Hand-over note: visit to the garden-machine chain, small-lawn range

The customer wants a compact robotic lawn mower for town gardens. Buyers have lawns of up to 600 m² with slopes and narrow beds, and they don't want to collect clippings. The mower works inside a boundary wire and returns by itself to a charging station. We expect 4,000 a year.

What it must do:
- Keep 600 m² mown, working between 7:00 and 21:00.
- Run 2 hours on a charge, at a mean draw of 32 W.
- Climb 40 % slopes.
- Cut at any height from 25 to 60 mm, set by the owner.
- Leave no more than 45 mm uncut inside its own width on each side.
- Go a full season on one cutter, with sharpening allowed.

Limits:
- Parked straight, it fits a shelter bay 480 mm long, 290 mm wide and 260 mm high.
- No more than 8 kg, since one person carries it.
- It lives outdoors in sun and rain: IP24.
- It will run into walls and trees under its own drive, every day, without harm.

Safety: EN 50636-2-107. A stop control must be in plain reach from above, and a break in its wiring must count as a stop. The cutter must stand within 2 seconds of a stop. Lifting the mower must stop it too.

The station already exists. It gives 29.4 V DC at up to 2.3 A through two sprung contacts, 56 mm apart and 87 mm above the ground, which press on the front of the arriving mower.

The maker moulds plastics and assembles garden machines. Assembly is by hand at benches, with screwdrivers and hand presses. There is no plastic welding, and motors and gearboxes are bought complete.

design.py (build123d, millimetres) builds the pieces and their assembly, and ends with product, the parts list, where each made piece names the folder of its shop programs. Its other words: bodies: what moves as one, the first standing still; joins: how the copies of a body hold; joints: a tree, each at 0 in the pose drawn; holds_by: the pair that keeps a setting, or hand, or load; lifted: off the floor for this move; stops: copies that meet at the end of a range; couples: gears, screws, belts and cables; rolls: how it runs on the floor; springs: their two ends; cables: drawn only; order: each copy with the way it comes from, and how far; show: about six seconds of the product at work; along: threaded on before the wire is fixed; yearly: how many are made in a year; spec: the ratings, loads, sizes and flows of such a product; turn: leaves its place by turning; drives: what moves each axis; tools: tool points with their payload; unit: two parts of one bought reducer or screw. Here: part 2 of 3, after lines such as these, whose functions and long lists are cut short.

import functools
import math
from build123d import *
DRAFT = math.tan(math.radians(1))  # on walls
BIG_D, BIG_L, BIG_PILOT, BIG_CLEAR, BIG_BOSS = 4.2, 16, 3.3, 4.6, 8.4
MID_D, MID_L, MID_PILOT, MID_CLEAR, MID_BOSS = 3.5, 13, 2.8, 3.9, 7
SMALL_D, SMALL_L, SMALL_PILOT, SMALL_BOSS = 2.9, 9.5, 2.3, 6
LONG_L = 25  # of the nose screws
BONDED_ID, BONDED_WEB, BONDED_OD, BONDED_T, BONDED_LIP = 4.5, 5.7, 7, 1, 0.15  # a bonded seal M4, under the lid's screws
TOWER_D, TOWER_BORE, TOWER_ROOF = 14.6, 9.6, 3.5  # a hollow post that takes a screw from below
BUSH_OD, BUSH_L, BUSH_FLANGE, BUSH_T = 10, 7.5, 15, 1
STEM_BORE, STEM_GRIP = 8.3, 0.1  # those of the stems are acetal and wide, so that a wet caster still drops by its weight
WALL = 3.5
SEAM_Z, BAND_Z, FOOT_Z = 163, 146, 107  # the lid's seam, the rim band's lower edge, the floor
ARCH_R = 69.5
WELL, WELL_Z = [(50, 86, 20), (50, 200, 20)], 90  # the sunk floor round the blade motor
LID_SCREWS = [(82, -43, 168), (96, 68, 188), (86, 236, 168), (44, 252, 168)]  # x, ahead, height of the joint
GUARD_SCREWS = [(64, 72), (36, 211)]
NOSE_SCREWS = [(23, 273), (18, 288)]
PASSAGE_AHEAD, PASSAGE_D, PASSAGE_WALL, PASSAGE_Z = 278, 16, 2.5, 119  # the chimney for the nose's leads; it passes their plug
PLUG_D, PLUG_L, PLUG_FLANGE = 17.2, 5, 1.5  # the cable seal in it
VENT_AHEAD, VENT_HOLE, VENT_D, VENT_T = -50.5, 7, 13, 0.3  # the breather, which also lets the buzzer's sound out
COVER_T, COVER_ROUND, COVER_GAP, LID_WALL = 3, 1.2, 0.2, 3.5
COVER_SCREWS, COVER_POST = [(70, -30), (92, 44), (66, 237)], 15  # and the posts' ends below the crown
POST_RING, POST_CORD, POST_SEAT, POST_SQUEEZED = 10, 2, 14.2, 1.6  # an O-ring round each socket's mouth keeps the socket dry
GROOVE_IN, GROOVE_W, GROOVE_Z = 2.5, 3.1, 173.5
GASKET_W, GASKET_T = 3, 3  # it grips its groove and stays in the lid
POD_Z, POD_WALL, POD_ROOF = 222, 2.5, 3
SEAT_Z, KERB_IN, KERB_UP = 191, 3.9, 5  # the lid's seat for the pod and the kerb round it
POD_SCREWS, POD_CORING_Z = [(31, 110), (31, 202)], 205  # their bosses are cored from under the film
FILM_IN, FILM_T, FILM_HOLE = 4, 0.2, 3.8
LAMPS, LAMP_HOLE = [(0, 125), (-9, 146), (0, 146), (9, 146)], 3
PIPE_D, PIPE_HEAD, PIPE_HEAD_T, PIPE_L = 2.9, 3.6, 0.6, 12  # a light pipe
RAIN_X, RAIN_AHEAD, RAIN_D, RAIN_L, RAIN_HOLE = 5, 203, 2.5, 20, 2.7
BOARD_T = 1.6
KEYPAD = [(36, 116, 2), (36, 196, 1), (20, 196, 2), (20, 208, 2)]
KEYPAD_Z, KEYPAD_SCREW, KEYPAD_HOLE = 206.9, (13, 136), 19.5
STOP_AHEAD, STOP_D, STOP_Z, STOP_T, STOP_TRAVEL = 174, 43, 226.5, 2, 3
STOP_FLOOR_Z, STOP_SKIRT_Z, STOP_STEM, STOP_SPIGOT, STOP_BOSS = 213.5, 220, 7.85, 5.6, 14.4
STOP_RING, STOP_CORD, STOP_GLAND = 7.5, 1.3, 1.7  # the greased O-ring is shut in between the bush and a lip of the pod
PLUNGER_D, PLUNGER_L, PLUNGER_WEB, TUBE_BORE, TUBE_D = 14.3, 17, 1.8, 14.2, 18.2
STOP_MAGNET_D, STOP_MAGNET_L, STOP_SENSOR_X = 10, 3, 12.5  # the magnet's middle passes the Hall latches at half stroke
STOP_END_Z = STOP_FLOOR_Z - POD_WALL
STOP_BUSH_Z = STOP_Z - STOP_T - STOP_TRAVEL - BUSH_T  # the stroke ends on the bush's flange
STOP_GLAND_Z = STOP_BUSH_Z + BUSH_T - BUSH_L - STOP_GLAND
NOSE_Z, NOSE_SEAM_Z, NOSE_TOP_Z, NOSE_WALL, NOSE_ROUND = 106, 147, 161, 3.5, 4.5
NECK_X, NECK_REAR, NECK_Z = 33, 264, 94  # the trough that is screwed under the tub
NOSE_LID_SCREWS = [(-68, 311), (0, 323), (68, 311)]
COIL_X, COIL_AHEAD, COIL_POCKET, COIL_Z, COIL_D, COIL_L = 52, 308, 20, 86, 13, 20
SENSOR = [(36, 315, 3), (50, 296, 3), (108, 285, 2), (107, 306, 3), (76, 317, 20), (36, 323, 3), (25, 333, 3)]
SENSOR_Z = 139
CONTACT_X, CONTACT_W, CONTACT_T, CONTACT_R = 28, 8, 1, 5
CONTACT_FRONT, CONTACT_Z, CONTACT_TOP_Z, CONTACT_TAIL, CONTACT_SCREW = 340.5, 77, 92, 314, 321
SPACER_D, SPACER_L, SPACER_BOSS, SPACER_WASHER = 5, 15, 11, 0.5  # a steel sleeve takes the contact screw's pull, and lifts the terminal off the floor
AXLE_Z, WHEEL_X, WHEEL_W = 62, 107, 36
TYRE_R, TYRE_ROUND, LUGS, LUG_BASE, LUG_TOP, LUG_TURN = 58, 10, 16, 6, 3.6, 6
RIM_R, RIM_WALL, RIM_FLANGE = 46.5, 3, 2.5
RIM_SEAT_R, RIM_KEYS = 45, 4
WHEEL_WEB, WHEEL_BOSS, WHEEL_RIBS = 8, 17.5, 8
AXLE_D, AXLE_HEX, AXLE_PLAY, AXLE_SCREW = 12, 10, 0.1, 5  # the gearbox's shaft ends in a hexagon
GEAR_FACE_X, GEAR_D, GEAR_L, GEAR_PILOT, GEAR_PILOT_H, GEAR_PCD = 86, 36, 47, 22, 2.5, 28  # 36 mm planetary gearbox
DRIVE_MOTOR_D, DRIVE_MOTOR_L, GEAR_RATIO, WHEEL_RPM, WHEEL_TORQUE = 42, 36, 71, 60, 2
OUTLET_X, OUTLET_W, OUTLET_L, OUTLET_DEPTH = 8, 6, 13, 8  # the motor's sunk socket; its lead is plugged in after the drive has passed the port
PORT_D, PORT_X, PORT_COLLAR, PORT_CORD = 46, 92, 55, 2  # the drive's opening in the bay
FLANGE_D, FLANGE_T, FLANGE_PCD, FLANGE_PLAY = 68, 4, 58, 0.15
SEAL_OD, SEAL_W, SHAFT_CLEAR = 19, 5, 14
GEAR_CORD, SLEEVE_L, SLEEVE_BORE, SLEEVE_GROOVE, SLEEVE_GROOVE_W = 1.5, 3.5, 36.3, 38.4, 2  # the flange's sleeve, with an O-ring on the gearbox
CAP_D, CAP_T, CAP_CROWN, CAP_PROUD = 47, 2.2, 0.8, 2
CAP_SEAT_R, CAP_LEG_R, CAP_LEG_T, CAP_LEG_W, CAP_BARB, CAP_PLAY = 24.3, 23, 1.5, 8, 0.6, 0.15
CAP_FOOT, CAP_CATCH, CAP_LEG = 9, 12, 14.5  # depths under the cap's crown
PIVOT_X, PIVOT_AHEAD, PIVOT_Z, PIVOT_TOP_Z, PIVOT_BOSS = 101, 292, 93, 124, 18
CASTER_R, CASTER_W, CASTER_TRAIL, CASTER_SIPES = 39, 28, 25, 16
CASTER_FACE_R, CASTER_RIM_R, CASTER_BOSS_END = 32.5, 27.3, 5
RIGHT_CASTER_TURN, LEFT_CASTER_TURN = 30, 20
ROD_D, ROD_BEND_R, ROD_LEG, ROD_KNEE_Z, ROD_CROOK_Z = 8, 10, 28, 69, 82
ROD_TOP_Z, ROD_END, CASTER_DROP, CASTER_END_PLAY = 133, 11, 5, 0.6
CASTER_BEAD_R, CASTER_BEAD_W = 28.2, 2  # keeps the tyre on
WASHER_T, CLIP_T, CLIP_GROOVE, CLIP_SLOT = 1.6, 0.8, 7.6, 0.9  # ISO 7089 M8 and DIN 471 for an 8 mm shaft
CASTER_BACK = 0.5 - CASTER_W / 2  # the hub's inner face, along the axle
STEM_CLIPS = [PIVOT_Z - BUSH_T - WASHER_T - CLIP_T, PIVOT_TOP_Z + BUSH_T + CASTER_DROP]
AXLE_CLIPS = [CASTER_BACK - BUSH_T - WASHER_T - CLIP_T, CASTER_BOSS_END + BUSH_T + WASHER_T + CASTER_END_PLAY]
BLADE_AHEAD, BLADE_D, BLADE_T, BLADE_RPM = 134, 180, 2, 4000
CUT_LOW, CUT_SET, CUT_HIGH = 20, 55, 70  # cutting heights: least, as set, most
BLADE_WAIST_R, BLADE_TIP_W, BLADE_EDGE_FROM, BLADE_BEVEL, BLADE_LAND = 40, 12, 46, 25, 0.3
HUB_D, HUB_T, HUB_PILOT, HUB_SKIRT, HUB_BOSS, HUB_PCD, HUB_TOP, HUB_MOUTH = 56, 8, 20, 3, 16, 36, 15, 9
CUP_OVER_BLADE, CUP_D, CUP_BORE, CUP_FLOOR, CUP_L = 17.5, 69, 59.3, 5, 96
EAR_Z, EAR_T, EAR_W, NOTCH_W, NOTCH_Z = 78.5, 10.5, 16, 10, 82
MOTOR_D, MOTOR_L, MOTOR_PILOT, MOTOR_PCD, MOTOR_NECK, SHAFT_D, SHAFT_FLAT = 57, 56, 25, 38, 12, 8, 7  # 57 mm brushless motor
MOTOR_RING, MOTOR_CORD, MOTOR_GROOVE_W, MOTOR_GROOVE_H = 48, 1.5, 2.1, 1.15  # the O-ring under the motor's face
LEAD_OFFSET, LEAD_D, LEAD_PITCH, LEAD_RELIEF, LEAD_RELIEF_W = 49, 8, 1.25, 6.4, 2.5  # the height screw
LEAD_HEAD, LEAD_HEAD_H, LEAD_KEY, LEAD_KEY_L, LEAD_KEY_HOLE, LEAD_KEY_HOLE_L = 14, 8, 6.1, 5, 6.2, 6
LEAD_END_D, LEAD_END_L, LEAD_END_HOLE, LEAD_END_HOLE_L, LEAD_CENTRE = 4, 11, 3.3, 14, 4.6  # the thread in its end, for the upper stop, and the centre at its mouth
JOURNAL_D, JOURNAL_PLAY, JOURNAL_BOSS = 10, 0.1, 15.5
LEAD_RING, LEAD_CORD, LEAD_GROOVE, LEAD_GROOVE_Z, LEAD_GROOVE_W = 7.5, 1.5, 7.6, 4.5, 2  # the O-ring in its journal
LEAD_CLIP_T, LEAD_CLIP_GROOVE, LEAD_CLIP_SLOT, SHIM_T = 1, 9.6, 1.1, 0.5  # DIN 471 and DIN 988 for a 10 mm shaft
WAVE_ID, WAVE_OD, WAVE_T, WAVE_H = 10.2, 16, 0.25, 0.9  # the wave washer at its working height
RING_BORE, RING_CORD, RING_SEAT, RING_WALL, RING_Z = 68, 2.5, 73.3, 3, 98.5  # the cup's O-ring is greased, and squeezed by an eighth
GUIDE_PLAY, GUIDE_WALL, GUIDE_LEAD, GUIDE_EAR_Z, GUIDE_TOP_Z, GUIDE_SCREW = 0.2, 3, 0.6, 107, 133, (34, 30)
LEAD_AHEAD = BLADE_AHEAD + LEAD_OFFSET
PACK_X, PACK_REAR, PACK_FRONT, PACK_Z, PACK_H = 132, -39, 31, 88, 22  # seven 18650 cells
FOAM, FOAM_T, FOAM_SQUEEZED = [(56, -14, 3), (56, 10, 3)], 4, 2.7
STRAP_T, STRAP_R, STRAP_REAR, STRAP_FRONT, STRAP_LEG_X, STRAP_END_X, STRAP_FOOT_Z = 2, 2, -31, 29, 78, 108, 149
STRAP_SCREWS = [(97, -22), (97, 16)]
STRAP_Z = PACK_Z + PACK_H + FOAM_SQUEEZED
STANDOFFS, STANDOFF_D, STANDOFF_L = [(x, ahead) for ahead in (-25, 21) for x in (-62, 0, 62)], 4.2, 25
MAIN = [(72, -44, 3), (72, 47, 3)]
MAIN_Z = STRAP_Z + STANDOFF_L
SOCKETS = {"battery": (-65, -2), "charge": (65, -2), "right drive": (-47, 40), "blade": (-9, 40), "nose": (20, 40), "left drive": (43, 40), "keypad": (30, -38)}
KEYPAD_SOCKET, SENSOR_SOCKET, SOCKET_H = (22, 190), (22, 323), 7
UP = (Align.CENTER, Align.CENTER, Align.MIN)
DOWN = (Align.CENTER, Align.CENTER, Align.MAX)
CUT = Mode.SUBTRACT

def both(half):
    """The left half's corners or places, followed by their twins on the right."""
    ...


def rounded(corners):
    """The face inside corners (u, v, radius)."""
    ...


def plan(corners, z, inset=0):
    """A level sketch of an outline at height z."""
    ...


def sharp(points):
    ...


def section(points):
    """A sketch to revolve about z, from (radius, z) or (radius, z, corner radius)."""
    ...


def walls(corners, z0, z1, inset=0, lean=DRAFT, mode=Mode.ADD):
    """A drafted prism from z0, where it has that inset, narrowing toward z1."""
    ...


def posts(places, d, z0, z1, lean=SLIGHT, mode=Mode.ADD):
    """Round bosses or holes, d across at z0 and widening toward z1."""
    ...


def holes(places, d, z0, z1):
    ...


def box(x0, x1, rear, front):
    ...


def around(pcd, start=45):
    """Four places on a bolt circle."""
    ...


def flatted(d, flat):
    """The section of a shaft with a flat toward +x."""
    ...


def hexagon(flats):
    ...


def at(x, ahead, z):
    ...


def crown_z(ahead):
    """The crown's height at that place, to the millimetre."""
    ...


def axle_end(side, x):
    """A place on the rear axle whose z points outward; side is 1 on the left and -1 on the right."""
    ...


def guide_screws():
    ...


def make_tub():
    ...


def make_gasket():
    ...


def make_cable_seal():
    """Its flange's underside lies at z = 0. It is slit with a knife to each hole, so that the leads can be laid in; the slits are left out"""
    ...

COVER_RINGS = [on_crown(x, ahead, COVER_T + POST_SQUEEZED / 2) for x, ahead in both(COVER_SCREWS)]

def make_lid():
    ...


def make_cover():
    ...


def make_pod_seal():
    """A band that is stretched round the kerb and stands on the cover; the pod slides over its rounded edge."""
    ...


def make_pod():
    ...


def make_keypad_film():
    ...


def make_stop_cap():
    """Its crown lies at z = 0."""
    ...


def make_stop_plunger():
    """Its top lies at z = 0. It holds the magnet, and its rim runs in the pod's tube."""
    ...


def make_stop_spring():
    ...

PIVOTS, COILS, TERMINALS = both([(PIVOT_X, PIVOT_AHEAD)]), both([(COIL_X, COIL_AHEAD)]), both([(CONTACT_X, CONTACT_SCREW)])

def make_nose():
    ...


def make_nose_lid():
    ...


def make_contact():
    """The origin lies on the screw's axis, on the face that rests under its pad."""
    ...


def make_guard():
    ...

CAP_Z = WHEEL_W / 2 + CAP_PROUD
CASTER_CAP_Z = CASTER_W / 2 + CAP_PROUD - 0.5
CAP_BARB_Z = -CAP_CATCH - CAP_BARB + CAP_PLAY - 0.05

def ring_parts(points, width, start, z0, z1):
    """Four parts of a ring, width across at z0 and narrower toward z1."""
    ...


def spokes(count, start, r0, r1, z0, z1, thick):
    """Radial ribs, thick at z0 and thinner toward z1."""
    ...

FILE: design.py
def make_drive_wheel():
    """The tyre sits between the flange at the back and the edge of the disc."""
    out, seat = WHEEL_W / 2, CAP_Z - CAP_FOOT
    lip, disc, boss, inside = RIM_FLANGE - out, out - RIM_WALL, WHEEL_BOSS / 2, RIM_SEAT_R - RIM_WALL
    with BuildPart() as wheel:
        revolve(section([(0, seat), (CAP_SEAT_R, seat), (CAP_SEAT_R + 0.1, out - 1.2), (CAP_SEAT_R + 2.4, out), (RIM_R, out, 1), (RIM_R, disc), (RIM_SEAT_R, disc - 0.1),
                         (RIM_SEAT_R, lip + 0.1), (RIM_R + RIM_FLANGE, lip), (RIM_R + RIM_FLANGE, -out), (inside + 0.5, -out), (inside, disc, 1.5),
                         (CAP_SEAT_R + RIM_WALL + 0.2, disc, 1), (CAP_SEAT_R + RIM_WALL, WHEEL_WEB), (boss + 0.2, WHEEL_WEB), (boss, -WHEEL_WEB), (0, -WHEEL_WEB)]), Axis.Z)
        # Ribs, and the keys that drive the tyre
        spokes(WHEEL_RIBS, 22.5, boss - 1, RIM_SEAT_R - 1, WHEEL_WEB + 1, 2 - WHEEL_WEB, 2)
        spokes(WHEEL_RIBS, 22.5, CAP_SEAT_R + 1.5, RIM_SEAT_R - 1, disc + 1, WHEEL_WEB, 2.1)
        spokes(RIM_KEYS, 0, RIM_SEAT_R - 1, RIM_SEAT_R + 2.3, lip - 1, out - 8, 3)
        # The hexagon bore, right through, so that the washer is drawn onto the shaft's end; windows for the cap's hooks
        extrude(hexagon(AXLE_HEX + AXLE_PLAY), out, both=True, mode=CUT)
        inner = CAP_LEG_R - CAP_LEG_T - 1
        window = [(inner, WHEEL_WEB - 1), (CAP_LEG_R + CAP_PLAY, WHEEL_WEB - 1), (CAP_LEG_R + CAP_PLAY, seat + 1), (inner, seat + 1)]
        add(ring_parts(window, CAP_LEG_W + 0.6, 0, seat + 1, WHEEL_WEB - 1), mode=CUT)
    return wheel.part


def make_drive_tyre():
    out, lip, disc = WHEEL_W / 2, RIM_FLANGE - WHEEL_W / 2, WHEEL_W / 2 - RIM_WALL
    grip = 1  # it is stretched over the rim
    bore, root = RIM_SEAT_R - grip, TYRE_R - TYRE_ROUND + 1.5
    with BuildPart() as lug:
        extrude(sharp([(root, -LUG_BASE / 2), (AXLE_Z, -LUG_TOP / 2), (AXLE_Z, LUG_TOP / 2), (root, LUG_BASE / 2)]), out, both=True)
        extrude(section([(root, -2), (AXLE_Z, -1, 1), (AXLE_Z, out / 3, 20), (AXLE_Z - 1.5, out - 3.5, 1.5), (root, out - 1.5)]), LUG_BASE, both=True, mode=Mode.INTERSECT)
    with BuildPart() as tyre:
        revolve(section([(bore, disc), (RIM_R - grip, disc), (RIM_R - grip, out - 1.2), (RIM_R + 0.8, out - 0.2), (TYRE_R, out - 0.2, TYRE_ROUND), (TYRE_R, -out, TYRE_ROUND - 2),
                         (RIM_R + RIM_FLANGE + 0.2, -out), (RIM_R + RIM_FLANGE + 0.2, lip), (bore, lip)]), Axis.Z)
        # Two staggered rows of lugs, and the keyways
        add([lug.part.moved(Rot(0, 0, LUG_TURN + k * 180 / LUGS) * Rot(180 * (k % 2), 0, 0)) for k in range(2 * LUGS)])
        with Locations((0, 0, lip - 1)), PolarLocations(RIM_SEAT_R, RIM_KEYS):
            Box(5, 3, WHEEL_W - 9, align=UP, mode=CUT)
    return tyre.part


def make_hub_cap():
    """Its crown lies at z = 0."""
    r, under, inner = CAP_D / 2, -CAP_CROWN - CAP_T, CAP_LEG_R - CAP_LEG_T
    with BuildPart() as cap:
        revolve(section([(0, under + CAP_CROWN / 2), (r - 4, under), (r, under), (r - 0.1, -CAP_CROWN, 1.2), (r / 2, 0, 300), (0, 0)]), Axis.Z)
        # Four feet, and four hooks whose barbs let go over a ramp of 45 degrees
        foot = [(inner - 0.1, under + 1), (CAP_LEG_R, under + 1), (CAP_LEG_R - 0.15, -CAP_FOOT), (inner + 0.05, -CAP_FOOT)]
        hook = [(inner - 0.1, under + 1), (CAP_LEG_R, under + 1), (CAP_LEG_R, CAP_BARB_Z + CAP_BARB), (CAP_LEG_R + CAP_BARB, CAP_BARB_Z), (CAP_LEG_R + CAP_BARB, CAP_BARB_Z - 0.3),
                (CAP_LEG_R - 0.5, -CAP_LEG), (inner + 0.1, -CAP_LEG)]
        add([ring_parts(leg, CAP_LEG_W, start, 0, -CAP_LEG - 1) for leg, start in ((foot, 45), (hook, 0))])
    return cap.part


def make_caster_wheel():
    """The groove for the cap's hooks has a ramp of 45 degrees, over which it strips off the core."""
    out, back, floor, groove = CASTER_W / 2, CASTER_BACK, CASTER_BACK + RIM_WALL, CAP_LEG_R + CAP_BARB + 0.05
    seat, catch, bead, boss = CASTER_CAP_Z - CAP_FOOT, CASTER_CAP_Z - CAP_CATCH, CAP_LEG_R + CAP_PLAY, BUSH_FLANGE / 2
    with BuildPart() as wheel:
        revolve(section([(0, back), (CASTER_BEAD_R - 0.6, back), (CASTER_BEAD_R, back + 0.6), (CASTER_BEAD_R, back + CASTER_BEAD_W), (CASTER_RIM_R - 0.3, back + CASTER_BEAD_W + 0.1),
                         (CASTER_RIM_R, out - RIM_FLANGE - 0.1), (CASTER_FACE_R, out - RIM_FLANGE), (CASTER_FACE_R - 0.1, out, 0.8),
                         (CAP_SEAT_R + 1, out), (CAP_SEAT_R + 0.1, out - 1), (CAP_SEAT_R, seat), (bead + 0.1, seat - 1), (bead, catch), (groove, catch + bead - groove),
                         (groove, catch - 1), (bead, catch - 2.2), (bead - 0.2, floor, 1.5), (boss + 0.3, floor), (boss, CASTER_BOSS_END), (0, CASTER_BOSS_END)]), Axis.Z)
        spokes(4, 45, boss - 1, CAP_SEAT_R + 1, floor - 1, CASTER_BOSS_END - 1, 2.2)
        spokes(4, 45, CAP_LEG_R - 5, CAP_SEAT_R + 1, floor - 1, seat, 2.4)
        # The reamed seat of the bushes
        holes([(0, 0)], BUSH_OD, back, CASTER_BOSS_END)
    return wheel.part


def make_caster_tyre():
    out, bead, grip = CASTER_W / 2, CASTER_BACK + CASTER_BEAD_W, 0.6  # it is stretched over the rim
    with BuildPart() as tyre:
        revolve(section([(CASTER_RIM_R - 0.3 - grip, bead), (CASTER_BEAD_R + 0.2, bead), (CASTER_BEAD_R + 0.3, -out),
                         (CASTER_R - 1.8, -out, 7), (CASTER_R + 0.4, 0, 35), (CASTER_R - 1.8, out - 0.3, 3.5),
                         (CASTER_FACE_R + 0.2, out - 0.3), (CASTER_FACE_R + 0.2, out - RIM_FLANGE), (CASTER_RIM_R - grip, out - RIM_FLANGE)]), Axis.Z)
        # Sipes in both shoulders, staggered
        sipes = [section([(CASTER_R + 0.3, way * 1), (CASTER_R - 3.6, way * (out - 2.5)), (CASTER_R - 3.6, way * (out + 1)), (CASTER_R + 1, way * (out + 1))]).moved(Rot(0, 0, (k + way / 4) * 360 / CASTER_SIPES))
                 for k in range(CASTER_SIPES) for way in (1, -1)]
        extrude(sipes, 0.6, both=True, mode=CUT)
    return tyre.part


def rod_path(side):
    """From the stem's top to the axle's end, about the pivot; side is 1 on the left and -1 on the right."""
    return [(0, 0, ROD_TOP_Z), (0, 0, ROD_CROOK_Z), (-side * ROD_LEG, 0, ROD_KNEE_Z), (-side * ROD_LEG, CASTER_TRAIL, CASTER_R), (side * ROD_END, CASTER_TRAIL, CASTER_R)]


def caster_axle(side):
    return Location((0, CASTER_TRAIL, CASTER_R), (0, side * 90, 0))


def make_left_caster_rod():
    grooves = [Pos(0, 0, z) for z in STEM_CLIPS] + [caster_axle(1) * Pos(0, 0, z) for z in AXLE_CLIPS]
    with BuildPart() as rod:
        with BuildLine():
            FilletPolyline(*rod_path(1), radius=ROD_BEND_R)
        with BuildSketch(Plane.XY.offset(ROD_TOP_Z)):
            Circle(ROD_D / 2)
        sweep()
        chamfer([face.edge() for face in rod.faces().filter_by(GeomType.PLANE)], 0.5)
        low, high = (CLIP_T - CLIP_SLOT) / 2, (CLIP_T + CLIP_SLOT) / 2
        for place in grooves:
            ring = section([(CLIP_GROOVE / 2, low), (ROD_D / 2 + 0.5, low), (ROD_D / 2 + 0.5, high), (CLIP_GROOVE / 2, high)])
            revolve(ring.moved(place), Axis.Z.located(place), mode=CUT)
    return rod.part


def make_right_caster_rod():
    with BuildPart() as rod:
        add(make_left_caster_rod())
        mirror(about=Plane.YZ, mode=Mode.REPLACE)
    return rod.part


# ---- Wheel drive: z points outward from the gearbox's face ----

FLANGE_SPIGOT = PORT_X - GEAR_FACE_X
FLANGE_L = FLANGE_SPIGOT + FLANGE_T
AXLE_L, HEX_L = WHEEL_X + CAP_Z - CAP_FOOT - GEAR_FACE_X, WHEEL_WEB + CAP_Z - CAP_FOOT
SLEEVE_GROOVE_Z = -SLEEVE_GROOVE_W - 0.2


def make_drive_flange():
    spigot, lead_in = (PORT_D - FLANGE_PLAY) / 2, 0.5
    with BuildPart() as flange:
        revolve(section([(GEAR_PILOT / 2 + 0.02, lead_in), (GEAR_PILOT / 2 + 0.02 + lead_in, 0), (SLEEVE_BORE / 2, 0), (SLEEVE_BORE / 2, lead_in - SLEEVE_L), (SLEEVE_BORE / 2 + lead_in, -SLEEVE_L),
                         (spigot - 0.6, -SLEEVE_L), (spigot, 1.5 - SLEEVE_L), (spigot, FLANGE_SPIGOT), (FLANGE_D / 2, FLANGE_SPIGOT), (FLANGE_D / 2, FLANGE_L - lead_in),
                         (FLANGE_D / 2 - lead_in, FLANGE_L), (SEAL_OD / 2 + lead_in, FLANGE_L), (SEAL_OD / 2, FLANGE_L - lead_in), (SEAL_OD / 2, FLANGE_L - SEAL_W - 0.3),
                         (SHAFT_CLEAR / 2, FLANGE_L - SEAL_W - 0.3), (SHAFT_CLEAR / 2, GEAR_PILOT_H + 0.3), (GEAR_PILOT / 2 + 0.02, GEAR_PILOT_H + 0.3)]), Axis.Z)
        holes([(0, 0)], SLEEVE_GROOVE, SLEEVE_GROOVE_Z, SLEEVE_GROOVE_Z + SLEEVE_GROOVE_W)
        holes(around(GEAR_PCD), 3.4, 0, FLANGE_L)
        holes(around(FLANGE_PCD), MID_CLEAR, 0, FLANGE_L)
    return flange.part


def make_gearbox():
    """Bearing housing, ring gear of three stages, and the flange that takes the motor."""
    with BuildPart() as case:
        Cylinder(GEAR_D / 2, GEAR_L, align=DOWN)
        chamfer(case.edges().group_by(Axis.Z)[-1], 0.5)
        with Locations((0, 0, -GEAR_L)):
            Cylinder(DRIVE_MOTOR_D / 2, 5, align=UP)
        for z in (-12, -GEAR_L + 6):
            revolve(section([(GEAR_D / 2 - 0.4, z), (GEAR_D / 2, z), (GEAR_D / 2, z + 0.5), (GEAR_D / 2 - 0.4, z + 0.5)]), Axis.Z, mode=CUT)
        Cylinder(GEAR_PILOT / 2, GEAR_PILOT_H, align=UP)
        chamfer(case.edges().group_by(Axis.Z)[-1], 0.3)
        holes(around(GEAR_PCD), 3, -8, 0)
        holes([(0, 0)], AXLE_D + 0.1, -GEAR_L, GEAR_PILOT_H)
    return case.part


def make_gear_shaft():
    with BuildPart() as shaft:
        extrude(hexagon(AXLE_HEX).moved(Pos(0, 0, AXLE_L - HEX_L)), HEX_L, dir=(0, 0, 1))
        posts([(0, 0)], AXLE_HEX - 1, AXLE_L, AXLE_L - HEX_L, 1, Mode.INTERSECT)
        posts([(0, 0)], AXLE_D, -GEAR_L / 2, AXLE_L - HEX_L, 0)
        holes([(0, 0)], AXLE_SCREW, AXLE_L - 14, AXLE_L)
    return shaft.part


def make_drive_stator():
    with BuildPart() as stator:
        posts([(0, 0)], DRIVE_MOTOR_D, -GEAR_L - DRIVE_MOTOR_L, -GEAR_L, 0)
        fillet(stator.edges().group_by(Axis.Z)[0], 1.5)
        holes([(0, 0)], 21, -GEAR_L - DRIVE_MOTOR_L + 9, -GEAR_L - 5)
        holes([(0, 0)], 5.1, -GEAR_L - DRIVE_MOTOR_L + 3, -GEAR_L)
        with Locations((0, -DRIVE_MOTOR_D / 2, OUTLET_X - GEAR_FACE_X)):
            Box(OUTLET_L, 2 * OUTLET_DEPTH, OUTLET_W, mode=CUT)
    return stator.part


def make_drive_rotor():
    with BuildPart() as rotor:
        posts([(0, 0)], 5, -GEAR_L - DRIVE_MOTOR_L + 3.2, -GEAR_L / 2 - 0.5, 0)
        posts([(0, 0)], 20, -GEAR_L - DRIVE_MOTOR_L + 9.2, -GEAR_L - 5.2, 0)
    return rotor.part


def make_shaft_seal():
    r, big = AXLE_D / 2, SEAL_OD / 2
    with BuildPart() as seal:
        revolve(section([(r + 1, 0), (big - 0.3, 0), (big, 0.5), (big, SEAL_W - 0.5), (big - 0.3, SEAL_W), (big - 1.1, SEAL_W), (big - 1.1, 1.4), (r + 1.9, 1.4),
                         (r + 1.9, SEAL_W - 0.3), (r + 1, SEAL_W - 0.3), (r, SEAL_W - 1.4), (r + 1, 1.4)]), Axis.Z)
    return seal.part


# ---- Cutter: z = 0 is the blade's underside ----

def blade_corners():
    """The star's outline, anticlockwise: each point's two tip corners, then the waist after it."""
    tip = math.sqrt((BLADE_D / 2) ** 2 - (BLADE_TIP_W / 2) ** 2)
    point = [(Vector(tip, -BLADE_TIP_W / 2), 0), (Vector(tip, BLADE_TIP_W / 2), 0), (Vector(BLADE_WAIST_R, 0).rotate(Axis.Z, 45), 12)]
    return [(*tuple(p.rotate(Axis.Z, 90 * k))[:2], r) for k in range(4) for p, r in point]


def blade_edges():
    """The eight cutting edges, each with the metal to its left and run out past the tip; the blade cuts either way round."""
    corners, edges = [Vector(x, y) for x, y, _ in blade_corners()], []
    for k in range(0, 12, 3):
        for waist, tip, way in ((corners[k - 1], corners[k], 1), (corners[k + 2], corners[k + 1], -1)):
            along = (tip - waist).normalized()
            edges.append((tip - along * BLADE_EDGE_FROM, tip + along * 4)[::way])
    return edges


def make_blade():
    width = (BLADE_T - BLADE_LAND) / math.tan(math.radians(BLADE_BEVEL))
    with BuildPart() as blade:
        extrude(rounded(blade_corners()), BLADE_T)
        holes([(0, 0)], HUB_PILOT + 0.2, 0, BLADE_T)
        holes(around(HUB_PCD), 5.3, 0, BLADE_T)
        for start, end in blade_edges():
            across = Plane(start, Vector(0, 0, 1).cross(end - start), end - start)
            extrude(across * sharp([(0, BLADE_LAND), (width, BLADE_T), (0, BLADE_T)]), (end - start).length, dir=across.z_dir, mode=CUT)
    return blade.part


def make_blade_hub():
    r, top = HUB_D / 2, BLADE_T + HUB_T
    with BuildPart() as hub:
        revolve(section([(0, 0), (HUB_PILOT / 2 - 0.5, 0), (HUB_PILOT / 2, 0.5), (HUB_PILOT / 2, BLADE_T), (r, BLADE_T), (r, HUB_TOP), (r - HUB_SKIRT, HUB_TOP),
                         (r - HUB_SKIRT, top), (HUB_BOSS / 2, top), (HUB_BOSS / 2, HUB_TOP), (0, HUB_TOP)]), Axis.Z)
        extrude(flatted(SHAFT_D + 0.05, SHAFT_FLAT + 0.05), HUB_TOP, dir=(0, 0, 1), mode=CUT)
        posts([(0, 0)], HUB_MOUTH, HUB_TOP, HUB_TOP - 2, -1, CUT)
        holes(around(HUB_PCD), 5, 0, top)
    return hub.part


MOTOR_Z = CUP_OVER_BLADE + CUP_FLOOR


def make_blade_stator():
    """Its face lies at z = 0 and its shaft points down."""
    with BuildPart() as stator:
        Cylinder(MOTOR_D / 2, MOTOR_L, align=UP)
        chamfer(stator.edges(), 1)
        Cylinder(MOTOR_PILOT / 2, 2, align=DOWN)
        chamfer(stator.edges().group_by(Axis.Z)[0], 0.3)
        holes(around(MOTOR_PCD), 4, 0, 8)
        holes([(0, 0)], 29, 10, MOTOR_L - 14)
        holes([(0, 0)], MOTOR_NECK + 0.1, -2, MOTOR_L - 6)
    return stator.part


def make_blade_rotor():
    with BuildPart() as rotor:
        extrude(flatted(SHAFT_D, SHAFT_FLAT).moved(Pos(0, 0, 0.5)), HUB_TOP, dir=(0, 0, 1))
        chamfer(rotor.edges().group_by(Axis.Z)[0], 0.4)
        posts([(0, 0)], MOTOR_NECK, HUB_TOP, MOTOR_Z + MOTOR_L - 6.2, 0)
        posts([(0, 0)], 28, MOTOR_Z + 10.2, MOTOR_Z + MOTOR_L - 14.2, 0)
        holes([(0, 0)], 4, 0, 13)
    return rotor.part


def ear_plan():
    return [(EAR_W / 2, CUP_D / 2 - 3, 0), (EAR_W / 2, LEAD_OFFSET + EAR_W / 2, EAR_W / 2 - 1)]


@functools.cache
def cup_head():
    """The cup's part above the turned length, which stays as cast: the ear and the stub that the chuck grips."""
    with BuildPart() as head:
        posts([(0, 0)], CUP_D - 0.9, CUP_L, EAR_Z, DRAFT)
        walls(both(ear_plan()), EAR_Z, EAR_Z + EAR_T, lean=2 * DRAFT)
    return head.part


@functools.cache
def cup_room():
    with BuildPart() as room:
        posts([(0, 0)], CUP_BORE, CUP_FLOOR, CUP_L + 1, 1.1 * DRAFT)
        fillet(room.edges().group_by(Axis.Z)[0], 1)
        # The groove of the motor's O-ring, and the lead-in for its pilot
        middle, half = (MOTOR_RING + MOTOR_CORD) / 2, MOTOR_GROOVE_W / 2
        revolve(section([(middle - half - 0.1, CUP_FLOOR), (middle - half + 0.1, CUP_FLOOR - MOTOR_GROOVE_H, 0.3),
                         (middle + half - 0.1, CUP_FLOOR - MOTOR_GROOVE_H, 0.3), (middle + half + 0.1, CUP_FLOOR)]), Axis.Z)
        posts([(0, 0)], MOTOR_PILOT + 1, CUP_FLOOR, CUP_FLOOR - 1, -1)
        walls(box(-NOTCH_W / 2, NOTCH_W / 2, -CUP_D / 2 - 2, -CUP_BORE / 2 + 2), NOTCH_Z, CUP_L + 1, lean=-3 * DRAFT)
    return room.part


def make_motor_cup():
    """Its underside lies at z = 0."""
    with BuildPart() as cup:
        Cylinder(CUP_D / 2, EAR_Z, align=UP)
        chamfer(cup.edges().group_by(Axis.Z)[0], 1)
        add(cup_head())
        add(cup_room(), mode=CUT)
        holes([(0, 0)], MOTOR_PILOT + 0.05, 0, CUP_FLOOR)
        holes(around(MOTOR_PCD), 4.5, 0, CUP_FLOOR)
        holes([(0, LEAD_OFFSET)], LEAD_D, EAR_Z, CUP_L)
    return cup.part


GUIDE_Z = RING_Z - 1.5
EAR_LOW_Z, EAR_HIGH_Z = CUT_LOW + CUP_OVER_BLADE + EAR_Z, CUT_HIGH + CUP_OVER_BLADE + EAR_Z + EAR_T  # where the ear meets the height screw's shoulder, and its washer
WAVE_Z = RING_Z + SHIM_T
LEAD_CLIP_Z = WAVE_Z + WAVE_H + SHIM_T


def make_height_screw():
    """Its head's bearing face lies at z = 0 and its thread points up."""
    head, journal, r = LEAD_HEAD / 2, JOURNAL_D / 2, LEAD_D / 2
    clip, shoulder, end = LEAD_CLIP_Z + LEAD_CLIP_T - LEAD_CLIP_SLOT - WELL_Z, EAR_LOW_Z - WELL_Z, EAR_HIGH_Z - WELL_Z
    with BuildPart() as screw:
        revolve(section([(0, -LEAD_HEAD_H), (head - 0.5, -LEAD_HEAD_H), (head, 0.5 - LEAD_HEAD_H), (head, 0), (journal, 0), (journal, shoulder - 0.3), (journal - 0.3, shoulder),
                         (r, shoulder), (r, end - 0.8), (r - 0.8, end), (0, end)]), Axis.Z)
        # Grooves for O-ring and circlip, and the thread's relief
        for d, z, width in ((LEAD_GROOVE, LEAD_GROOVE_Z, LEAD_GROOVE_W), (LEAD_CLIP_GROOVE, clip, LEAD_CLIP_SLOT), (LEAD_RELIEF, shoulder, LEAD_RELIEF_W)):
            revolve(section([(d / 2, z), (head, z), (head, z + width), (d / 2, z + width)]), Axis.Z, mode=CUT)
        # The key's socket, and the thread for the upper stop
        extrude(hexagon(LEAD_KEY).moved(Pos(0, 0, -LEAD_HEAD_H)), LEAD_KEY_L, dir=(0, 0, 1), mode=CUT)
        holes([(0, 0)], LEAD_KEY_HOLE, -LEAD_HEAD_H, LEAD_KEY_HOLE_L - LEAD_HEAD_H)
        holes([(0, 0)], LEAD_END_HOLE, end - LEAD_END_HOLE_L, end)
        holes([(0, 0)], LEAD_END_D, end - LEAD_END_L, end)
        posts([(0, 0)], LEAD_CENTRE, end, end - 1, -math.tan(math.radians(30)), CUT)
    return screw.part


@functools.cache
def guide_slots():
    """The slots into which the cup's ear and the motor's cable sink at the low cutting heights."""
    with BuildPart() as slots:
        for width, rear, front in ((EAR_W + 0.6, LEAD_AHEAD - 22, LEAD_AHEAD), (NOTCH_W + 2, BLADE_AHEAD - 42, BLADE_AHEAD - 30)):
            walls(box(-width / 2, width / 2, rear, front), EAR_LOW_Z - 1, GUIDE_TOP_Z + 1, lean=-DRAFT)
    return slots.part


def make_cup_guide():
    bore, blade = CUP_D + GUIDE_PLAY, [(0, BLADE_AHEAD)]
    with BuildPart() as guide:
        posts(blade, bore + 2 * GUIDE_WALL, GUIDE_TOP_Z, GUIDE_EAR_Z)
        posts(blade, bore + 2 * GUIDE_WALL, RING_Z, GUIDE_EAR_Z)
        posts(blade, RING_SEAT - 0.4, GUIDE_Z, RING_Z, 0)
        chamfer(guide.edges().group_by(Axis.Z)[0], 0.4)
        for x, ahead in guide_screws():
            reach, turn = math.hypot(*GUIDE_SCREW), math.degrees(math.atan2(BLADE_AHEAD - ahead, x))
            ear = rounded([(bore / 2, -6, 0), (reach + 4.5, -4.5, 4), (reach + 4.5, 4.5, 4), (bore / 2, 6, 0)])
            extrude(ear.moved(at(0, BLADE_AHEAD, GUIDE_EAR_Z) * Rot(0, 0, turn)), GUIDE_WALL, dir=(0, 0, 1))
        holes(guide_screws(), MID_CLEAR, GUIDE_EAR_Z, GUIDE_TOP_Z)
        holes(blade, bore, GUIDE_Z, GUIDE_TOP_Z)
        chamfer([guide.edges().group_by(Axis.Z)[end].sort_by(SortBy.RADIUS)[0] for end in (0, -1)], GUIDE_LEAD)
        add(guide_slots(), mode=CUT)
    return guide.part


# ---- Battery and boards ----

PACK = box(-PACK_X / 2, PACK_X / 2, PACK_REAR, PACK_FRONT)


def make_battery():
    with BuildPart() as pack:
        extrude(plan(PACK, 0), PACK_H, dir=(0, 0, 1))
        fillet(pack.edges().filter_by(Axis.Y), PACK_H / 2 - 3)
    return pack.part


def make_battery_pad():
    with BuildPart() as pad:
        extrude(plan(both(FOAM), 0), FOAM_T, dir=(0, 0, 1))
    return pad.part


def make_battery_strap():
    """Its underside lies at z = 0."""
    t, r, rise, leg = STRAP_T, STRAP_R, STRAP_FOOT_Z - STRAP_Z, STRAP_LEG_X
    under = [(leg, 0, r + t), (leg, rise, r), (STRAP_END_X, rise, 0)]
    over = [(STRAP_END_X, rise + t, 0), (leg - t, rise + t, r + t), (leg - t, t, r)]
    with BuildPart() as strap:
        extrude((Plane.XZ * rounded(both(under + over))).moved(at(0, STRAP_REAR, 0)), STRAP_FRONT - STRAP_REAR, dir=(0, -1, 0))
        fillet(strap.edges().filter_by(Axis.Z).filter_by(lambda e: abs(e.center().X) > STRAP_END_X - 1), 3)
        holes(both(STRAP_SCREWS), MID_CLEAR + 0.5, rise, rise + t)
        holes(STANDOFFS, STANDOFF_D, 0, t)
    return strap.part


def board(outline, drilled):
    with BuildPart() as bare:
        extrude(plan(both(outline), 0), BOARD_T, dir=(0, 0, 1))
        for places, d in drilled:
            holes(places, d, 0, BOARD_T)
    return bare.part


MAIN_HOLES = [(STANDOFFS, 3.2)]
KEYPAD_HOLES = [(both([KEYPAD_SCREW]), 3.2), (both([(RAIN_X, RAIN_AHEAD)]), RAIN_HOLE), ([(0, STOP_AHEAD)], KEYPAD_HOLE)]
SENSOR_HOLES = [(NOSE_LID_SCREWS, BIG_CLEAR)]


def make_main_board():
    return board(MAIN, MAIN_HOLES)


def make_keypad_board():
    return board(KEYPAD, KEYPAD_HOLES)


def make_sensor_board():
    return board(SENSOR, SENSOR_HOLES)


# ---- Standard parts ----

def make_tapping_screw(d, length):
    with BuildPart() as screw:
        revolve(section([(0, -length), (0.1 * d, -length), (d / 2, 0.8 * d - length), (d / 2, 0), (0.95 * d, 0), (0.95 * d, 0.8 * d, 0.35 * d), (0, 0.8 * d)]), Axis.Z)
        with Locations((0, 0, 0.8 * d)):
            Box(d, 0.22 * d, 0.45 * d, align=DOWN, mode=CUT)
            Box(0.22 * d, d, 0.45 * d, align=DOWN, mode=CUT)
    return screw.part


def make_socket_screw(d, length, head_d, head_h, key, button=True):
    """ISO 7380, or ISO 4762 with a straight head."""
    head = [(head_d / 2, 0.15 * head_h), (0.42 * head_d, 0.65 * head_h, 0.6 * d), (0.7 * key, head_h)] if button else [(head_d / 2, head_h, 0.1 * d)]
    with BuildPart() as screw:
        revolve(section([(0, -length), (0.38 * d, -length), (d / 2, 0.12 * d - length), (d / 2, 0), (head_d / 2, 0), *head, (0, head_h)]), Axis.Z)
        with BuildSketch(Plane.XY.offset(head_h)):
            RegularPolygon(key / 2, 6, major_radius=False)
        extrude(amount=-0.55 * head_h, mode=CUT)
    return screw.part


def make_nut(d, flats, height, collar=0):
    with BuildPart() as nut:
        with BuildSketch():
            RegularPolygon(flats / 2, 6, major_radius=False)
        extrude(amount=height)
        if collar:
            Cylinder(0.46 * flats, height + collar, align=UP)
        holes([(0, 0)], d, 0, height + collar)
    return nut.part


def make_ring(bore, d, height):
    """A washer, a ring magnet or a standoff; with no bore, a disc."""
    with BuildPart() as ring:
        Cylinder(d / 2, height, align=UP)
        if bore:
            holes([(0, 0)], bore, 0, height)
    return ring.part


def make_o_ring(bore, cord):
    with BuildPart() as ring:
        Torus((bore + cord) / 2, cord / 2)
    return ring.part


def make_bush(bore, d):
    """The flange's underside lies at z = 0."""
    r, end = d / 2, BUSH_T - BUSH_L
    with BuildPart() as bush:
        revolve(section([(bore / 2, end), (r - 0.3, end), (r, end + 0.8), (r, 0), (BUSH_FLANGE / 2, 0), (BUSH_FLANGE / 2, BUSH_T), (bore / 2, BUSH_T)]), Axis.Z)
    return bush.part


def make_stem_bush():
    return make_bush(STEM_BORE, BUSH_OD + STEM_GRIP)


def make_circlip(groove, thickness):
    inner, ring, lug, gap, wide = groove / 2, 1.5, 3.2, 1.8, 2.4
    with BuildPart() as clip:
        with BuildSketch():
            with Locations((0, 0.2 * ring)):
                Circle(inner + 0.8 * ring)
            Rectangle(gap + 2 * wide, inner + lug, align=(Align.CENTER, Align.MAX))
            Circle(inner + lug, mode=Mode.INTERSECT)
            Circle(inner, mode=CUT)
            Rectangle(gap, inner + 2 * lug, align=(Align.CENTER, Align.MAX), mode=CUT)
            with Locations(*[(way * (gap + wide) / 2, -inner - lug / 2) for way in (-1, 1)]):
                Circle(0.6, mode=CUT)
        extrude(amount=thickness)
    return clip.part


def make_bonded_lip():
    """The rubber inside a bonded seal's steel ring; it stands out until the screw is tight."""
    r, web, t = BONDED_ID / 2, BONDED_WEB / 2, BONDED_T
    with BuildPart() as lip:
        revolve(section([(r, 0.3 * t), (r + 0.2, -BONDED_LIP), (r + 0.35, -BONDED_LIP), (web, 0), (web, t), (r + 0.35, t + BONDED_LIP), (r + 0.2, t + BONDED_LIP), (r, 0.7 * t)]), Axis.Z)
    return lip.part


def make_wave_washer():
    wave, turns = (WAVE_H - WAVE_T) / 2, [math.radians(10 * k) for k in range(36)]
    rims = [Edge.make_spline([(d / 2 * math.cos(a), d / 2 * math.sin(a), wave + wave * math.cos(3 * a)) for a in turns], periodic=True) for d in (WAVE_ID, WAVE_OD)]
    with BuildPart() as washer:
        extrude(Face.make_surface_from_curves(*rims), WAVE_T, dir=(0, 0, 1))
    return washer.part


def make_light_pipe():
    """Its head's underside lies at z = 0."""
    r, head, end = PIPE_D / 2, PIPE_HEAD / 2, PIPE_HEAD_T - PIPE_L
    with BuildPart() as pipe:
        revolve(section([(0, end), (r - 0.3, end), (r, end + 0.5), (r, 0), (head, 0), (head, PIPE_HEAD_T), (0, PIPE_HEAD_T)]), Axis.Z)
    return pipe.part


def make_ring_terminal():
    """The wire leaves along +x."""
    with BuildPart() as terminal:
        with BuildSketch():
            Circle(2.85)
            Rectangle(5, 2.8, align=(Align.MIN, Align.CENTER))
            Circle(1.6, mode=CUT)
        extrude(amount=0.75)
        with BuildSketch(Plane.YZ.offset(4.5)):
            with Locations((0, 1.7)):
                Circle(1.7)
                Circle(0.9, mode=CUT)
        extrude(amount=5)
    return terminal.part


def make_wire_coil():
    """A winding on a ferrite bobbin."""
    r = COIL_D / 2
    with BuildPart() as coil:
        revolve(section([(0, 0), (r, 0), (r, 3), (r - 0.6, 3), (r - 0.6, COIL_L - 3), (r, COIL_L - 3), (r, COIL_L), (0, COIL_L)]), Axis.Z)
    return coil.part


# ---- Places ----

FLIP = Rot(180, 0, 0)
SIDES = (-1, 1)  # right, left
DRIVES = [axle_end(side, GEAR_FACE_X) for side in SIDES]
WHEELS = [axle_end(side, WHEEL_X) for side in SIDES]
SWIVELS = [at(side * PIVOT_X, PIVOT_AHEAD, 0) * Rot(0, 0, turn) for side, turn in zip(SIDES, (RIGHT_CASTER_TURN, LEFT_CASTER_TURN))]
CASTERS = [swivel * caster_axle(side) for side, swivel in zip(SIDES, SWIVELS)]
CUTTER = at(0, BLADE_AHEAD, CUT_SET)
CONTACTS = [at(side * CONTACT_X, CONTACT_SCREW, CONTACT_Z) for side in SIDES]
RAINS = both([(RAIN_X, RAIN_AHEAD)])
STOP = at(0, STOP_AHEAD, 0)
LEAD = at(0, LEAD_AHEAD, 0)
STEM_SEATS = [*(place * end for place in SWIVELS for end in (Pos(0, 0, PIVOT_Z) * FLIP, Pos(0, 0, PIVOT_TOP_Z))), STOP * Pos(0, 0, STOP_BUSH_Z)]  # two for each caster, one for the stop cap
LID_SEATS = [at(x, ahead, z - TOWER_ROOF) * FLIP for x, ahead, z in both(LID_SCREWS)]
COVER_SEATS = [at(x, ahead, crown_z(ahead) - COVER_POST - LID_WALL) * FLIP for x, ahead in both(COVER_SCREWS)]

if __name__ == "__main__":
    big, mid = make_tapping_screw(BIG_D, BIG_L), make_tapping_screw(MID_D, MID_L)
    long, small = make_tapping_screw(BIG_D, LONG_L), make_tapping_screw(SMALL_D, SMALL_L)
    m3x6, m3x25, m3x16 = make_socket_screw(3, 6, 5.7, 1.65, 2), make_socket_screw(3, 25, 5.7, 1.65, 2), make_socket_screw(3, 16, 5.5, 3, 2.5, False)
    m4x10, m4x12, m5x10 = make_socket_screw(4, 10, 7.6, 2.2, 2.5), make_socket_screw(4, 12, 7.6, 2.2, 2.5), make_socket_screw(5, 10, 9.5, 2.75, 3)

    electrode, electrode_nut, contact_nut = make_socket_screw(RAIN_D, RAIN_L, 4.7, 1.4, 1.5), make_nut(RAIN_D, 5, 2), make_nut(3, 5.5, 2.4, 1.6)
    washer, large_washer, wheel_washer, shim = make_ring(8.4, 16, WASHER_T), make_ring(4.3, 12, 1), make_ring(5.3, 15, 1.2), make_ring(JOURNAL_D + 0.1, WAVE_OD, SHIM_T)
    spacer, contact_washer, cover_ring = make_ring(3.2, SPACER_D, SPACER_L), make_ring(3.2, 7, SPACER_WASHER), make_o_ring(POST_RING, POST_CORD)
    flange, gearbox, gear_shaft, stator, rotor = make_drive_flange(), make_gearbox(), make_gear_shaft(), make_drive_stator(), make_drive_rotor()
    seal, port_ring, standoff = make_shaft_seal(), make_o_ring(PORT_D, PORT_CORD), make_ring(3, STANDOFF_D, STANDOFF_L)
    wheel, tyre, cap, caster, caster_tyre = make_drive_wheel(), make_drive_tyre(), make_hub_cap(), make_caster_wheel(), make_caster_tyre()
    bush, stem_bush, clip = make_bush(ROD_D + 0.06, BUSH_OD), make_stem_bush(), make_circlip(CLIP_GROOVE, CLIP_T)
    magnet, contact, terminal, coil = make_ring(0, 6, 3), make_contact(), make_ring_terminal(), make_wire_coil()
    pipe, gear_ring, bonded_ring, bonded_lip = make_light_pipe(), make_o_ring(GEAR_D, GEAR_CORD), make_ring(BONDED_WEB, BONDED_OD, BONDED_T), make_bonded_lip()
    assembly = Compound(children=[
        Location() * make_tub(),  # Tub-1
        at(0, 0, GROOVE_Z - GASKET_T) * make_gasket(),  # Gasket-1
        Location() * make_lid(),  # Lid-1
        Location() * make_cover(),  # Top cover-1
        Location() * make_pod_seal(),  # Pod seal-1
        Location() * make_pod(),  # Keypad pod-1
        at(0, 0, POD_Z - FILM_T) * make_keypad_film(),  # Keypad film-1
        *[at(*place, POD_Z - FILM_T) * pipe for place in LAMPS],  # Light pipe
        at(0, 0, KEYPAD_Z) * make_keypad_board(),  # Keypad board-1
        Location() * make_nose(),  # Nose-1
        Location() * make_nose_lid(),  # Nose lid-1
        Location() * make_guard(),  # Guard-1
        *[place * Pos(0, 0, BONDED_T) * big for place in LID_SEATS],  # Lid screw
        *[place * bonded_ring for place in LID_SEATS],  # Bonded seal ring
        *[place * bonded_lip for place in LID_SEATS],  # Bonded seal lip
        *[place * mid for place in COVER_SEATS],  # Cover screw
        *[place * cover_ring for place in COVER_RINGS],  # Cover O-ring
        *[at(*place, SEAT_Z - LID_WALL) * FLIP * mid for place in both(POD_SCREWS)],  # Pod screw
        *[at(*place, KEYPAD_Z) * FLIP * small for place in both([KEYPAD_SCREW])],  # Keypad screw
        *[at(*place, POD_Z) * electrode for place in RAINS],  # Rain electrode
        *[at(*place, KEYPAD_Z) * FLIP * electrode_nut for place in RAINS],  # Electrode nut
        *[at(*place, FOOT_Z - WALL) * FLIP * big for place in both(GUARD_SCREWS)],  # Guard screw
        *[at(*place, NECK_Z) * FLIP * long for place in both(NOSE_SCREWS)],  # Nose screw
        *[at(*place, SENSOR_Z - TOWER_ROOF) * FLIP * big for place in NOSE_LID_SCREWS],  # Nose lid screw
        at(0, PASSAGE_AHEAD, PASSAGE_Z) * make_cable_seal(),  # Cable seal-1
        at(0, VENT_AHEAD, AXLE_Z + ARCH_R + WALL) * make_ring(0, VENT_D, VENT_T),  # Vent membrane-1
        STOP * Pos(0, 0, STOP_Z) * make_stop_cap(),  # Stop cap-1
        STOP * Pos(0, 0, STOP_FLOOR_Z) * make_stop_spring(),  # Stop spring-1
        STOP * Pos(0, 0, STOP_GLAND_Z + STOP_GLAND / 2) * make_o_ring(STOP_RING, STOP_CORD),  # Stop O-ring-1
        STOP * Pos(0, 0, STOP_END_Z) * make_stop_plunger(),  # Stop plunger-1
        STOP * Pos(0, 0, STOP_END_Z - PLUNGER_WEB) * FLIP * make_ring(4, STOP_MAGNET_D, STOP_MAGNET_L),  # Stop magnet-1
        STOP * Pos(0, 0, STOP_END_Z - PLUNGER_WEB - STOP_MAGNET_L) * FLIP * mid,  # Stop screw-1
        *[place * flange for place in DRIVES],  # Drive flange
        *[place * gearbox for place in DRIVES],  # Gearbox
        *[place * gear_shaft for place in DRIVES],  # Gearbox shaft
        *[place * stator for place in DRIVES],  # Drive stator
        *[place * rotor for place in DRIVES],  # Drive rotor
        *[place * Pos(0, 0, FLANGE_L) * FLIP * seal for place in DRIVES],  # Shaft seal
        *[place * Pos(0, 0, FLANGE_SPIGOT - 0.65 * PORT_CORD) * port_ring for place in DRIVES],  # Flange O-ring
        *[place * Pos(0, 0, SLEEVE_GROOVE_Z + SLEEVE_GROOVE_W / 2) * gear_ring for place in DRIVES],  # Gearbox O-ring
        *[place * Pos(*hole, FLANGE_L) * m3x16 for place in DRIVES for hole in around(GEAR_PCD)],  # Gearbox screw
        *[place * Pos(*hole, FLANGE_L) * mid for place in DRIVES for hole in around(FLANGE_PCD)],  # Flange screw
        *[place * wheel for place in WHEELS],  # Drive wheel
        *[place * tyre for place in WHEELS],  # Drive tyre
        *[place * Pos(0, 0, CAP_Z - CAP_FOOT) * wheel_washer for place in WHEELS],  # Wheel washer
        *[place * Pos(0, 0, CAP_Z - CAP_FOOT + 1.2) * m5x10 for place in WHEELS],  # Wheel screw
        *[place * Pos(0, 0, z) * cap for place, z in zip(WHEELS + CASTERS, (CAP_Z, CAP_Z, CASTER_CAP_Z, CASTER_CAP_Z))],  # Hub cap
        SWIVELS[0] * make_right_caster_rod(),  # Right caster rod-1
        SWIVELS[1] * make_left_caster_rod(),  # Left caster rod-1
        *[place * caster for place in CASTERS],  # Caster wheel
        *[place * caster_tyre for place in CASTERS],  # Caster tyre
        *[place * stem_bush for place in STEM_SEATS],  # Stem bush
        *[place * end * bush for place in CASTERS for end in (Pos(0, 0, CASTER_BACK) * FLIP, Pos(0, 0, CASTER_BOSS_END))],  # Wheel bush
        *[place * Pos(0, 0, STEM_CLIPS[0] + CLIP_T) * washer for place in SWIVELS],  # Stem washer
        *[place * Pos(0, 0, z) * washer for place in CASTERS for z in (AXLE_CLIPS[0] + CLIP_T, AXLE_CLIPS[1] - WASHER_T)],  # Axle washer
        *[place * Pos(0, 0, z) * clip for place in SWIVELS for z in STEM_CLIPS],  # Stem circlip
        *[place * Pos(0, 0, z) * clip for place in CASTERS for z in AXLE_CLIPS],  # Axle circlip
        *[place * Pos(0, 0, ROD_TOP_Z) * magnet for place in SWIVELS],  # Lift magnet
        *[place * contact for place in CONTACTS],  # Charging contact
        *[place * Pos(0, 0, -CONTACT_T) * FLIP * m3x25 for place in CONTACTS],  # Contact screw
        *[place * spacer for place in CONTACTS],  # Contact sleeve
        *[place * Pos(0, 0, SPACER_L) * contact_washer for place in CONTACTS],  # Contact washer
        *[place * Pos(0, 0, SPACER_L + SPACER_WASHER) * Rot(0, 0, 90 + side * 90) * terminal for side, place in zip(SIDES, CONTACTS)],  # Ring terminal
        *[place * Pos(0, 0, SPACER_L + SPACER_WASHER + 0.75) * contact_nut for place in CONTACTS],  # Contact nut
        *[at(*place, COIL_Z + NOSE_WALL) * coil for place in COILS],  # Wire coil
        at(0, 0, SENSOR_Z) * make_sensor_board(),  # Sensor board-1
        Location() * make_cup_guide(),  # Cup guide-1
        *[at(*place, GUIDE_EAR_Z + GUIDE_WALL) * mid for place in guide_screws()],  # Guide screw
        at(0, BLADE_AHEAD, (WELL_Z + WALL + GUIDE_Z) / 2) * make_o_ring(RING_BORE, RING_CORD),  # Cup O-ring-1
        CUTTER * Pos(0, 0, CUP_OVER_BLADE) * make_motor_cup(),  # Motor cup-1
        CUTTER * Pos(0, 0, MOTOR_Z - MOTOR_GROOVE_H / 2) * make_o_ring(MOTOR_RING, MOTOR_CORD),  # Motor O-ring-1
        CUTTER * Pos(0, 0, MOTOR_Z) * make_blade_stator(),  # Blade stator-1
        CUTTER * make_blade_rotor(),  # Blade rotor-1
        *[CUTTER * Pos(*hole, CUP_OVER_BLADE) * FLIP * m4x10 for hole in around(MOTOR_PCD)],  # Motor screw
        CUTTER * make_blade_hub(),  # Blade hub-1
        CUTTER * FLIP * large_washer,  # Hub washer-1
        CUTTER * Pos(0, 0, -1) * FLIP * m4x12,  # Hub screw-1
        CUTTER * make_blade(),  # Blade-1
        *[CUTTER * Pos(*hole) * FLIP * m5x10 for hole in around(HUB_PCD)],  # Blade screw
        LEAD * Pos(0, 0, WELL_Z) * make_height_screw(),  # Height screw-1
        LEAD * Pos(0, 0, WELL_Z + LEAD_GROOVE_Z + LEAD_GROOVE_W / 2) * make_o_ring(LEAD_RING, LEAD_CORD),  # Height O-ring-1
        *[LEAD * Pos(0, 0, z) * shim for z in (RING_Z, WAVE_Z + WAVE_H)],  # Height washer
        LEAD * Pos(0, 0, WAVE_Z) * make_wave_washer(),  # Wave washer-1
        LEAD * Pos(0, 0, LEAD_CLIP_Z) * make_circlip(LEAD_CLIP_GROOVE, LEAD_CLIP_T),  # Height circlip-1
        LEAD * Pos(0, 0, EAR_HIGH_Z) * large_washer,  # End washer-1
        LEAD * Pos(0, 0, EAR_HIGH_Z + 1) * m4x10,  # End screw-1
        at(0, 0, PACK_Z) * make_battery(),  # Battery-1
        at(0, 0, STRAP_Z - FOAM_T) * make_battery_pad(),  # Battery pad-1
        at(0, 0, STRAP_Z) * make_battery_strap(),  # Battery strap-1
        *[at(*place, STRAP_FOOT_Z + STRAP_T) * mid for place in both(STRAP_SCREWS)],  # Strap screw
        *[at(*place, STRAP_Z) * standoff for place in STANDOFFS],  # Standoff
        at(0, 0, MAIN_Z) * make_main_board(),  # Main board-1
        *[at(*place, MAIN_Z + BOARD_T) * m3x6 for place in STANDOFFS],  # Board screw
    ])


# ---- The product ----

def copies(name, count, first=1):
    return [f"{name}-{k}" for k in range(first, first + count)]


def point(place, x=0, y=0, z=0):
    return [round(v, 3) for v in (place * Pos(x, y, z)).position]


def outward(place, sign=1):
    return [round(sign * v, 5) for v in place.z_axis.direction]


def made(name, material, finish, **more):
    return {name: {"folder": name.lower().replace(" ", "_"), "material": material, "finish": finish, **more}}


def bought(names, what, **more):
    return {name: {"bought": what, **more} for name in names.split(", ")}


def tapped(d, pitch, places, z0, z1):
    return [{"male": False, "d": d, "pitch": pitch, "from": [x, -ahead, z0], "to": [x, -ahead, z1]} for x, ahead in places]


def put(names, way=None, travel=40):
    return {"put": [names] if isinstance(names, str) else names, **({"from": way, "travel": travel} if way else {})}


def lead(d, finish, *stations):
    """A cable through stations (x, ahead, z, direction as x, ahead, z), on the frame unless a body is named last."""
    return {"d": d, "finish": finish, "through": [[body[0] if body else "frame", [x, -ahead, z], [way[0], -way[1], way[2]]] for x, ahead, z, way, *body in stations]}


def plugged(name):
    return (*SOCKETS[name], MAIN_Z + BOARD_T + SOCKET_H, SINK)


ABOVE, BELOW = [0, 0, 1], [0, 0, -1]
RISE, SINK, FORE, AFT = (0, 0, 1), (0, 0, -1), (0, 1, 0), (0, -1, 0)
HANDS = list(enumerate(("right", "left"), 1))
GLOSS, MATT, GREY = "#101011 glossy plastic", "#252527 matt plastic", "#343436 matt plastic"
GEARMOTOR = f"brushless motor {DRIVE_MOTOR_D} mm, 24 V 25 W, Hall sensors, with {GEAR_D} mm planetary gearbox {GEAR_RATIO}:1, {WHEEL_RPM} rpm, {WHEEL_TORQUE} N m, hexagon shaft {AXLE_HEX}, eight-way socket"
BLADE_MOTOR = f"brushless motor {MOTOR_D} mm, 24 V 46 W, {BLADE_RPM} rpm, 0.11 N m at 2.4 A, 0.33 N m at most, Hall sensors, two sealed ball bearings"
BONDED_SEAL = f"bonded seal M4, {BONDED_ID} x {BONDED_OD} x {BONDED_T}, stainless and nitrile"
TURNS = 360 / LEAD_PITCH  # degrees of the height screw a millimetre
STAINLESS = dict(material="stainless steel 304", finish="stainless steel")


def drive_steps(k, hand):
    out = outward(DRIVES[k - 1])
    return [{"group": f"{hand} flange", "steps": [put(f"Drive flange-{k}"), put([f"Gearbox O-ring-{k}", f"Flange O-ring-{k}"], outward(DRIVES[k - 1], -1))]},
            {"group": f"{hand} drive", "steps": [
                put([f"Gearbox-{k}", f"Gearbox shaft-{k}", f"Drive stator-{k}", f"Drive rotor-{k}"]), put(f"@{hand} flange", out),
                put(copies("Gearbox screw", 4, 4 * k - 3), out), put(f"Shaft seal-{k}", out)]},
            put(f"@{hand} drive", out, 130), put(copies("Flange screw", 4, 4 * k - 3), out, 50)]


def caster_steps(k, hand):
    out, back, first, second = outward(CASTERS[k - 1]), outward(CASTERS[k - 1], -1), 2 * k - 1, 2 * k
    return [{"group": f"{hand} caster wheel", "steps": [
                put(f"Caster wheel-{k}"), put(f"Caster tyre-{k}", back), put(f"Wheel bush-{first}", back), put(f"Wheel bush-{second}", out)]},
            {"group": f"{hand} caster", "steps": [
                put(f"{hand.capitalize()} caster rod-1"), put(f"Stem circlip-{first}", ABOVE, 60), put(f"Stem washer-{k}", ABOVE, 60),
                put(f"Axle circlip-{first}", out), put(f"Axle washer-{first}", out), put(f"@{hand} caster wheel", out),
                put(f"Axle washer-{second}", out), put(f"Axle circlip-{second}", out), put(f"Hub cap-{k + 2}", out)]}]


def wheel_steps(k, hand):
    out = outward(WHEELS[k - 1])
    return [{"group": f"{hand} wheel", "steps": [put(f"Drive wheel-{k}"), put(f"Drive tyre-{k}", out)]}, put(f"@{hand} wheel", out, 50),
            put(f"Wheel washer-{k}", out), put(f"Wheel screw-{k}", out), put(f"Hub cap-{k}", out)]


def casters(swivel, rolled):
    """Both casters, swivelled from trailing straight, after their wheels have rolled so far."""
    return {"right caster.turn": swivel - RIGHT_CASTER_TURN, "left caster.turn": swivel - LEFT_CASTER_TURN,
            **{f"{hand} caster wheel": round(math.degrees(rolled / CASTER_R)) for _, hand in HANDS}}


def drive_lead(side, hand):
    x, gap, (socket_x, socket_ahead) = side * OUTLET_X, PACK_FRONT + 3.6, SOCKETS[f"{hand} drive"]
    return lead(4, "black rubber", (x, DRIVE_MOTOR_D / 2 - OUTLET_DEPTH, AXLE_Z, FORE), (x, DRIVE_MOTOR_D / 2, AXLE_Z, FORE), (x, gap, AXLE_Z + 14, RISE), (x, gap, STRAP_Z, RISE),
                (socket_x, socket_ahead + 25, MAIN_Z + 12, RISE), (socket_x, socket_ahead + 12.5, MAIN_Z + 24.5, AFT), plugged(f"{hand} drive"))


def through_seal(x, ahead):
    """The stations of a lead on its way up the chimney and through the cable seal."""
    return [(x, PASSAGE_AHEAD + ahead, z, RISE) for z in (PASSAGE_Z - PLUG_L - 3, PASSAGE_Z + PLUG_FLANGE + 1)]
